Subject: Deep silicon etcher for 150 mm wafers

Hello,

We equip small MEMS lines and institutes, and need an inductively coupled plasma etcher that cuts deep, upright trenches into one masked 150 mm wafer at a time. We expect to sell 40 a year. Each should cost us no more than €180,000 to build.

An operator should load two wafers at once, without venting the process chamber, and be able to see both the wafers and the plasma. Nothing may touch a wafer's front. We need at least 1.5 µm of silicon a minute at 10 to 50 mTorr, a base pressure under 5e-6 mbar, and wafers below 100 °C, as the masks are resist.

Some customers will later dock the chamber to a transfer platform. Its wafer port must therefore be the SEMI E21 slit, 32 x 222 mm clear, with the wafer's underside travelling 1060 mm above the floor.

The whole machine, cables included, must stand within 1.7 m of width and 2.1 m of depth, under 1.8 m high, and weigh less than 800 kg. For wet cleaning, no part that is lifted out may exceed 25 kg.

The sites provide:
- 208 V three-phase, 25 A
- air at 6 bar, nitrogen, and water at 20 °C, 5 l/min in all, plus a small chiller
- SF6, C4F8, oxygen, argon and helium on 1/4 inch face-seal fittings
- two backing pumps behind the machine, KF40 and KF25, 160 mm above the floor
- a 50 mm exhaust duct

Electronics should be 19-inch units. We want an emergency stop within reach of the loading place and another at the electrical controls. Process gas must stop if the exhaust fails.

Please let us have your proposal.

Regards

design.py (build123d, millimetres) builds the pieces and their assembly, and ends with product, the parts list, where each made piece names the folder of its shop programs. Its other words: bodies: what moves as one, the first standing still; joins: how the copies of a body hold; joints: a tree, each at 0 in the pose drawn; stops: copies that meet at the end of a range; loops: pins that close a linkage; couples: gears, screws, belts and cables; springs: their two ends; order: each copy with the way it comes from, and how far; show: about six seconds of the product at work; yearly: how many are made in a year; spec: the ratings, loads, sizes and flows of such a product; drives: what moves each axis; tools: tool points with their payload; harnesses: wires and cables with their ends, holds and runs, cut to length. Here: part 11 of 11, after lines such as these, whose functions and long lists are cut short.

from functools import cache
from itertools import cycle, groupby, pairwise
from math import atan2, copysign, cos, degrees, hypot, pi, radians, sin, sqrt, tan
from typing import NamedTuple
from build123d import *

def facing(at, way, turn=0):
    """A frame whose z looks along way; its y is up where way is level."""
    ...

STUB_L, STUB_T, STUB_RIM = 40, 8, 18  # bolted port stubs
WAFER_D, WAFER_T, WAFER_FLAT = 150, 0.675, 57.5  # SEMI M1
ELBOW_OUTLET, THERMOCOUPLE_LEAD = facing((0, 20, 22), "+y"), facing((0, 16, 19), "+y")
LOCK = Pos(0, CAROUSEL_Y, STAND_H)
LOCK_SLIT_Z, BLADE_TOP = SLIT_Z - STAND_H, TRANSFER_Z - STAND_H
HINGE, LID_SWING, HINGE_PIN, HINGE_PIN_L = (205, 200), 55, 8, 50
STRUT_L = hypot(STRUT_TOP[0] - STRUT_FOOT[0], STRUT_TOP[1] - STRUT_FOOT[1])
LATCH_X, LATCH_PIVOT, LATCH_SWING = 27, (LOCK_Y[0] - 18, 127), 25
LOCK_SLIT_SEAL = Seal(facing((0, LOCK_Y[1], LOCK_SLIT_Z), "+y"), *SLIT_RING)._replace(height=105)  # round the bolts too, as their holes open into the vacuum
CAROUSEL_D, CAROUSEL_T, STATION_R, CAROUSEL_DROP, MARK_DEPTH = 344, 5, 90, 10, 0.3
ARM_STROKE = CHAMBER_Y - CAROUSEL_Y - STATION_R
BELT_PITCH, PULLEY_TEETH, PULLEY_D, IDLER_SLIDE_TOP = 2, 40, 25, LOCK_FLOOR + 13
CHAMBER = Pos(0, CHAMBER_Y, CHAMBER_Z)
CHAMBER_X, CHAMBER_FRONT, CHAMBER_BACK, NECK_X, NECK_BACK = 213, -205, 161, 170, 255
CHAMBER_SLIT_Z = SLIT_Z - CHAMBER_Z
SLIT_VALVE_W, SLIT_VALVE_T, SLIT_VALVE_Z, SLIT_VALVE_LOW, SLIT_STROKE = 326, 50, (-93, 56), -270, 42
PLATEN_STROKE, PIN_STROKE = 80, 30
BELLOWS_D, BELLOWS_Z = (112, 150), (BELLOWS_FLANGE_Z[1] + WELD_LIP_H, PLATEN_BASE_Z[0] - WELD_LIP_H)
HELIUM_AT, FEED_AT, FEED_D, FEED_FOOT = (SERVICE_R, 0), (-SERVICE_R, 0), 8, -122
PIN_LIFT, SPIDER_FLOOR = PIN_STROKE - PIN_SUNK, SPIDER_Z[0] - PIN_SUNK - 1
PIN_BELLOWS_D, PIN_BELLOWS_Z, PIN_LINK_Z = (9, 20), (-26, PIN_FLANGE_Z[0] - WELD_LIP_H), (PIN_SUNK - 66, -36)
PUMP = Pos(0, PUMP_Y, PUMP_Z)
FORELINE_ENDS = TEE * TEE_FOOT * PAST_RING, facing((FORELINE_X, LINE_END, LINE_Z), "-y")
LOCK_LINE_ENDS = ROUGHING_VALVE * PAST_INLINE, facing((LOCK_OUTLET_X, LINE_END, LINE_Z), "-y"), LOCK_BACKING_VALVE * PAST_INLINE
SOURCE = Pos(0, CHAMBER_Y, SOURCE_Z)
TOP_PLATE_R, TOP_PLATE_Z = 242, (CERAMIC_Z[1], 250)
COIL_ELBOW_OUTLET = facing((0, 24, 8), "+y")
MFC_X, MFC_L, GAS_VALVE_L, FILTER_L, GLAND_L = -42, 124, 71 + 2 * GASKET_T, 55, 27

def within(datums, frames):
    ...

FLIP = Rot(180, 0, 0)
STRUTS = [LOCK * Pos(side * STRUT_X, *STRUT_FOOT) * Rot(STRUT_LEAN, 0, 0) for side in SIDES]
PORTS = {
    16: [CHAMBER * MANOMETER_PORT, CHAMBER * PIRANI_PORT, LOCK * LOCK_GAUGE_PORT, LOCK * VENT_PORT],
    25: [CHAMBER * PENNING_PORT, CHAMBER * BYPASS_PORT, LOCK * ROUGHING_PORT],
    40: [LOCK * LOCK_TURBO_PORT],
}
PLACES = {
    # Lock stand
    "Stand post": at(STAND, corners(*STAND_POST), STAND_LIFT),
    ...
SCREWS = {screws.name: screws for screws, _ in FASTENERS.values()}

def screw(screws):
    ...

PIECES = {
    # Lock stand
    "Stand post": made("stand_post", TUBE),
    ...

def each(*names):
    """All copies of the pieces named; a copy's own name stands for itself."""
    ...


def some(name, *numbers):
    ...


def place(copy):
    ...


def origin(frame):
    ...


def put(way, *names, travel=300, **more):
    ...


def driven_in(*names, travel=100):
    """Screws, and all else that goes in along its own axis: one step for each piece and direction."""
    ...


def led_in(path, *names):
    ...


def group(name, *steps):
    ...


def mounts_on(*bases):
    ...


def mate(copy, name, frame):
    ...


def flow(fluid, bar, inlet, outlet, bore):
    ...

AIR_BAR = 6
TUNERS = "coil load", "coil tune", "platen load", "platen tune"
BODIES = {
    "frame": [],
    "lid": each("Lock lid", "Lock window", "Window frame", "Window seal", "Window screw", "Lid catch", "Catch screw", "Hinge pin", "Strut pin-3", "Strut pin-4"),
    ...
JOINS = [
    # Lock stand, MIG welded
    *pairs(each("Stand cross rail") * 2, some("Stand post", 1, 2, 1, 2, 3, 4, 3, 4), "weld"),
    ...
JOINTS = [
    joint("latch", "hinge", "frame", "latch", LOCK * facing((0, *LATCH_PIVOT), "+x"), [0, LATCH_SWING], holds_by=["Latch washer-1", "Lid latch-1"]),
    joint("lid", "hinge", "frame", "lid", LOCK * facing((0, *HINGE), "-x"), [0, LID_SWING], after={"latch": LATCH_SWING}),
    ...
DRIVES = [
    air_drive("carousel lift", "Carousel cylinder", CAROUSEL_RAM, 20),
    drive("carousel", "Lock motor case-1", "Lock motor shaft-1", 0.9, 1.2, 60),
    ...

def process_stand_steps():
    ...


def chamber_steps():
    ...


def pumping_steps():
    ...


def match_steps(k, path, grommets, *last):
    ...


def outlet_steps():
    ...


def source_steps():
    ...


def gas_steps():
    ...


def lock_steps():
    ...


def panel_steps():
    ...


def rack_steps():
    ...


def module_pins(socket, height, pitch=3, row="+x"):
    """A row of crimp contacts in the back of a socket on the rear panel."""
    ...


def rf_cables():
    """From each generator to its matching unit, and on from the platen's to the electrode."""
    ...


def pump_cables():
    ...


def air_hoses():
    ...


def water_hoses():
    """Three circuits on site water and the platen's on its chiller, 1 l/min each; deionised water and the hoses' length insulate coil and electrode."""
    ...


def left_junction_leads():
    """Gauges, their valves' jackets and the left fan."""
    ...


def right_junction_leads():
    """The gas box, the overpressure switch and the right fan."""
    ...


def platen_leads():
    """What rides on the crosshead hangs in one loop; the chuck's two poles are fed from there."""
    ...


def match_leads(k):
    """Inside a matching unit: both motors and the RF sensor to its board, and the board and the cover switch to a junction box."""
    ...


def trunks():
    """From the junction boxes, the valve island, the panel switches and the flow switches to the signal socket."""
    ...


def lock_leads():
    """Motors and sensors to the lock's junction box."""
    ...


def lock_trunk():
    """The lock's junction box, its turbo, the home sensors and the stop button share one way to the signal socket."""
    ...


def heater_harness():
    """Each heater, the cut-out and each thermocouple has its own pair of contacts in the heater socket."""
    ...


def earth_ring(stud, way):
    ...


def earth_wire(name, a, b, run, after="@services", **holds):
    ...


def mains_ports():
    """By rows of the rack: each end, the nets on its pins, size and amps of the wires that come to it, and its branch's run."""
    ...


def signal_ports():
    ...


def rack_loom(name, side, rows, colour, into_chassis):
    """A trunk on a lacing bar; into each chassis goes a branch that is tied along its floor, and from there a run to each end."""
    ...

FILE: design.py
HARNESSES = [
    *rf_cables(), *pump_cables(), *air_hoses(), *water_hoses(), *left_junction_leads(), *right_junction_leads(), *platen_leads(), *match_leads(1), *match_leads(2), *trunks(), heater_harness(),
    earth_wire("Frame earth", module_pins(2, 50), earth_ring(2, "-z"), [95, [135, 1598, 660]]),
    earth_wire("Chamber earth", earth_ring(2, "+z"), earth_ring(3, "+x"), [695, [160, 1570, 770], [190, 1400, 790], [195, 1200, 810], [215, 1060, 800], [228, 1020, 845]]),
    earth_wire("Lock earth", earth_ring(3, "-y"), earth_ring(5, "-y"), [990, [205, 900, 800], [190, 800, 620], [160, 677, 556], [215, 540, 680], [250, 520, 860]]),
    *lock_leads(), lock_trunk(),
    rack_loom("Rack mains", -1, mains_ports(), "black", {"mains": [300], "branch": [215], "heaters": [255]}),
    rack_loom("Rack signals", 1, signal_ports(), "blue", {"branch": [265, [1028, 195, 1370]], "heaters": [190], "control": [175]}),
]

# Supplies: 208 V three-phase 20 A comes to the mains terminals, the padlockable isolator and the main breaker, and from there to the contactor
# and the 24 V 25 A supply, whose loads take 520 W by their plates.
# Behind the contactor a breaker each feeds the generators, the turbo and pressure controllers, the computer, and the heaters: 4 x 250 W in the
# wall, by their controller and cut-out, and two mats of 150 W at a set duty.
# 24 V, fused at 4 A for each branch, and the computer's RS-485 bus reach the stepper drivers, output and match boards, flow controllers, chuck supply, lock turbo and valve island.
# Each stepper driver reads its home sensor, and the lid sensor enables the arm's. Nitrogen at 0.5 bar goes from its regulator to the lock's vent valve,
# the turbo's purge port and the purge valve, which flushes the gas lines and vents the chamber.
# The output boards switch fans, jackets and hour meters, and read gauges and sensors through the junction boxes.
# Both stop buttons open the safety relay, which drops the contactor and the interlock board, both stepper drivers, and the feed to the match boards, flow controllers and chuck supply.
# Through the interlock board the exhaust and side panel switches hold the valve island's first supply, for its bus node and the vacuum, vent and purge valves.
# With the overpressure switch they hold its second, for the gas valves, the cylinders and the slit valve; without it the platen stands on its check valves and the shut gate stays locked.
# With the four flow switches, lid, key, the covers of both matching units and the lid temperature they enable RF.
# Air at 6 bar goes from the valve island to the cylinders and valves.
product = {
    "name": "Inductively coupled deep silicon etcher",
    "yearly": 40,
    "pieces": PIECES | {name: screw(screws) for name, screws in SCREWS.items()},
    "bodies": BODIES,
    "joins": JOINS,
    "joints": JOINTS,
    "drives": DRIVES,
    "stops": [
        {"joint": "lid", "at": 0, "between": ["Lock lid-1", "Lock body-1"]},
        {"joint": "lid", "at": LID_SWING, "between": ["Lock lid-1", "Lock body-1"]},
        {"joint": "latch", "at": LATCH_SWING, "between": ["Lid latch-1", "Latch bracket-1"]},
    ],
    "loops": [{"between": [f"gas spring rod {k}", "lid"], "at": origin(strut * Pos(0, 0, STRUT_L)), "axis": [1, 0, 0]} for k, strut in enumerate(STRUTS, 1)],
    "couples": [
        {"follows": "arm pulley", "drive": "arm", "ratio": 360 / PULLEY_TEETH / BELT_PITCH, "between": ["Drive pulley-1", "Belt clamp-1"], "belt": "Arm belt-1"},
        {"follows": "arm idler", "drive": "arm pulley", "between": ["Idler pulley-1", "Drive pulley-1"], "belt": "Arm belt-1"},
    ],
    "springs": [
        *[{"copy": f"Gas spring rod-{k}", "from": ["frame", origin(strut)], "to": ["lid", origin(strut * Pos(0, 0, STRUT_L))]} for k, strut in enumerate(STRUTS, 1)],
        {"copy": "Platen bellows-1", "from": ["frame", origin(CHAMBER * Pos(0, 0, BELLOWS_Z[0]))], "to": ["platen", origin(CHAMBER * Pos(0, 0, BELLOWS_Z[1]))]},
        {"copy": "Pin bellows-1", "from": ["platen", origin(CHAMBER * Pos(0, 0, PIN_BELLOWS_Z[1]))], "to": ["lift pins", origin(CHAMBER * Pos(0, 0, PIN_BELLOWS_Z[0]))]},
    ],
    "tools": [
        {"on": "Arm blade-1", "at": origin(LOCK * Pos(0, STATION_R, BLADE_TOP)), "payload_kg": 0.1},
        {"on": "Carousel-1", "at": origin(place("Wafer-1")), "payload_kg": 0.2},
        {"on": "Chuck-1", "at": origin(place("Wafer-2")), "payload_kg": 0.1},
    ],
    "harnesses": HARNESSES,
    "order": [
        *process_stand_steps(), *match_steps(2, [[0, 0, 20], [60, 0, 0], [0, -400, 0]], some("Small grommet", 5, 6), *outlet_steps()), *chamber_steps(), *pumping_steps(), *source_steps(),
        *match_steps(1, [[0, 300, 0]], some("Small grommet", 1, 2, 3, 4), led_in([[0, 22, 0], [0, 0, 200]], "Coil elbow"), *driven_in("Coil clamp screw", *mounts_on("Match box-1"))), *gas_steps(), *driven_in("RF angle plug", travel=25), *lock_steps(), *panel_steps(),
        group("rack", *rack_steps()), put("+x", "@rack"), *driven_in("RF plug"),
    ],
    "show": [
        {"move": {"latch": LATCH_SWING}, "seconds": 0.3},
        {"move": {"lid": LID_SWING}, "seconds": 0.7},
        {"move": {"carousel": 180}, "seconds": 0.8},
        {"move": {"carousel": 0}, "seconds": 0.6},
        {"move": {"lid": 0}, "seconds": 0.6},
        {"move": {"latch": 0}, "seconds": 0.2},
        {"move": {"carousel lift": -CAROUSEL_DROP, "slit gate": SLIT_STROKE, "lift pins": PIN_LIFT}, "seconds": 0.4},
        {"move": {"arm": ARM_STROKE}, "seconds": 0.9},
        {"move": {"arm": 0}, "seconds": 0.8},
        {"move": {"carousel lift": 0, "slit gate": 0, "lift pins": 0}, "seconds": 0.3},
        {"move": {"platen": PLATEN_STROKE}, "seconds": 0.5},
        {"move": {"throttle": 55, "turbo": 1440, "fan 1": 1080, "fan 2": 1080, **{name: 360 for name in TUNERS}}, "seconds": 0.9, "steady": True},
    ],
    "spec": {
        "grams": 700000,
        "volts": 208, "watts": 6000, "wafer": WAFER_D, "mbar": 1e-6, "bar": AIR_BAR, "range_c": [10, 45], "rpm": 36000,
        "vacuum": each("Chamber", "Lock body", "Lock lid", "Pump box", "Slit adapter", "Source base", "Ceramic cylinder", "Top plate"),
        "wetted": each("Gas manifold", "Gas pipe", "Gas inlet block", "Showerhead", "Ceramic cylinder", "Chamber", "Chuck", "Edge ring"),
        "meets": ["SF6 plasma", "C4F8 plasma", "O2 plasma"],
        "hot": dict.fromkeys(each("Cartridge heater", "Heater mat"), 80) | dict.fromkeys(each("Pirani valve", "Cold cathode valve"), 50),
        "flows": [
            flow("SF6", 2, place("Gas filter-1") * Pos(2 - FILTER_L / 2, 0), SOURCE * Pos(0, 0, TOP_PLATE_Z[0] + 6), 3),
            flow("helium", 0.02, place("Coolant tube-3") * Pos(0, 0, 2), place("Chuck base-1") * Pos(*HELIUM_AT, 2), 1),
            flow("water", 4, *within(PLACES["Coolant tube"][:2], [Pos(0, 0, 2)]), 4),
            flow("water", 4, *within(PLACES["Hose elbow"][:2], [ELBOW_OUTLET * Pos(0, 0, -2)]), 4),
            flow("water", 4, *within(PLACES["Coil elbow"], [COIL_ELBOW_OUTLET * Pos(0, 0, -2)]), 4),
        ],
        "mates": [
            mate("Pump box-1", "ISO-F200 flange", PUMP * FLIP),
            mate("Weld flange KF40-2", "KF40 flange", FORELINE_ENDS[1] * FLIP),
            mate("Weld flange KF25-4", "KF25 flange", LOCK_LINE_ENDS[1] * FLIP),
            *[mate(f"Port stub KF{size}-1", f"KF{size} flange", frames[0] * Pos(0, 0, STUB_L)) for size, frames in PORTS.items()],
            mate("Chamber-1", "slit 200 low", CHAMBER * facing((0, CHAMBER_FRONT, CHAMBER_SLIT_Z), "-y")),
            mate("Lock body-1", "slit 200 low", LOCK * LOCK_SLIT_SEAL.frame),
            mate("Carousel-1", "wafer pocket 150", place("Wafer-1")),
            mate("Chuck-1", "wafer chuck 150", place("Wafer-2")),
            mate("RF jack-1", "N jack", place("RF jack-1") * Pos(0, 0, 19)),
            ["Spare front-1", "rack 19"],
        ],
    },
}
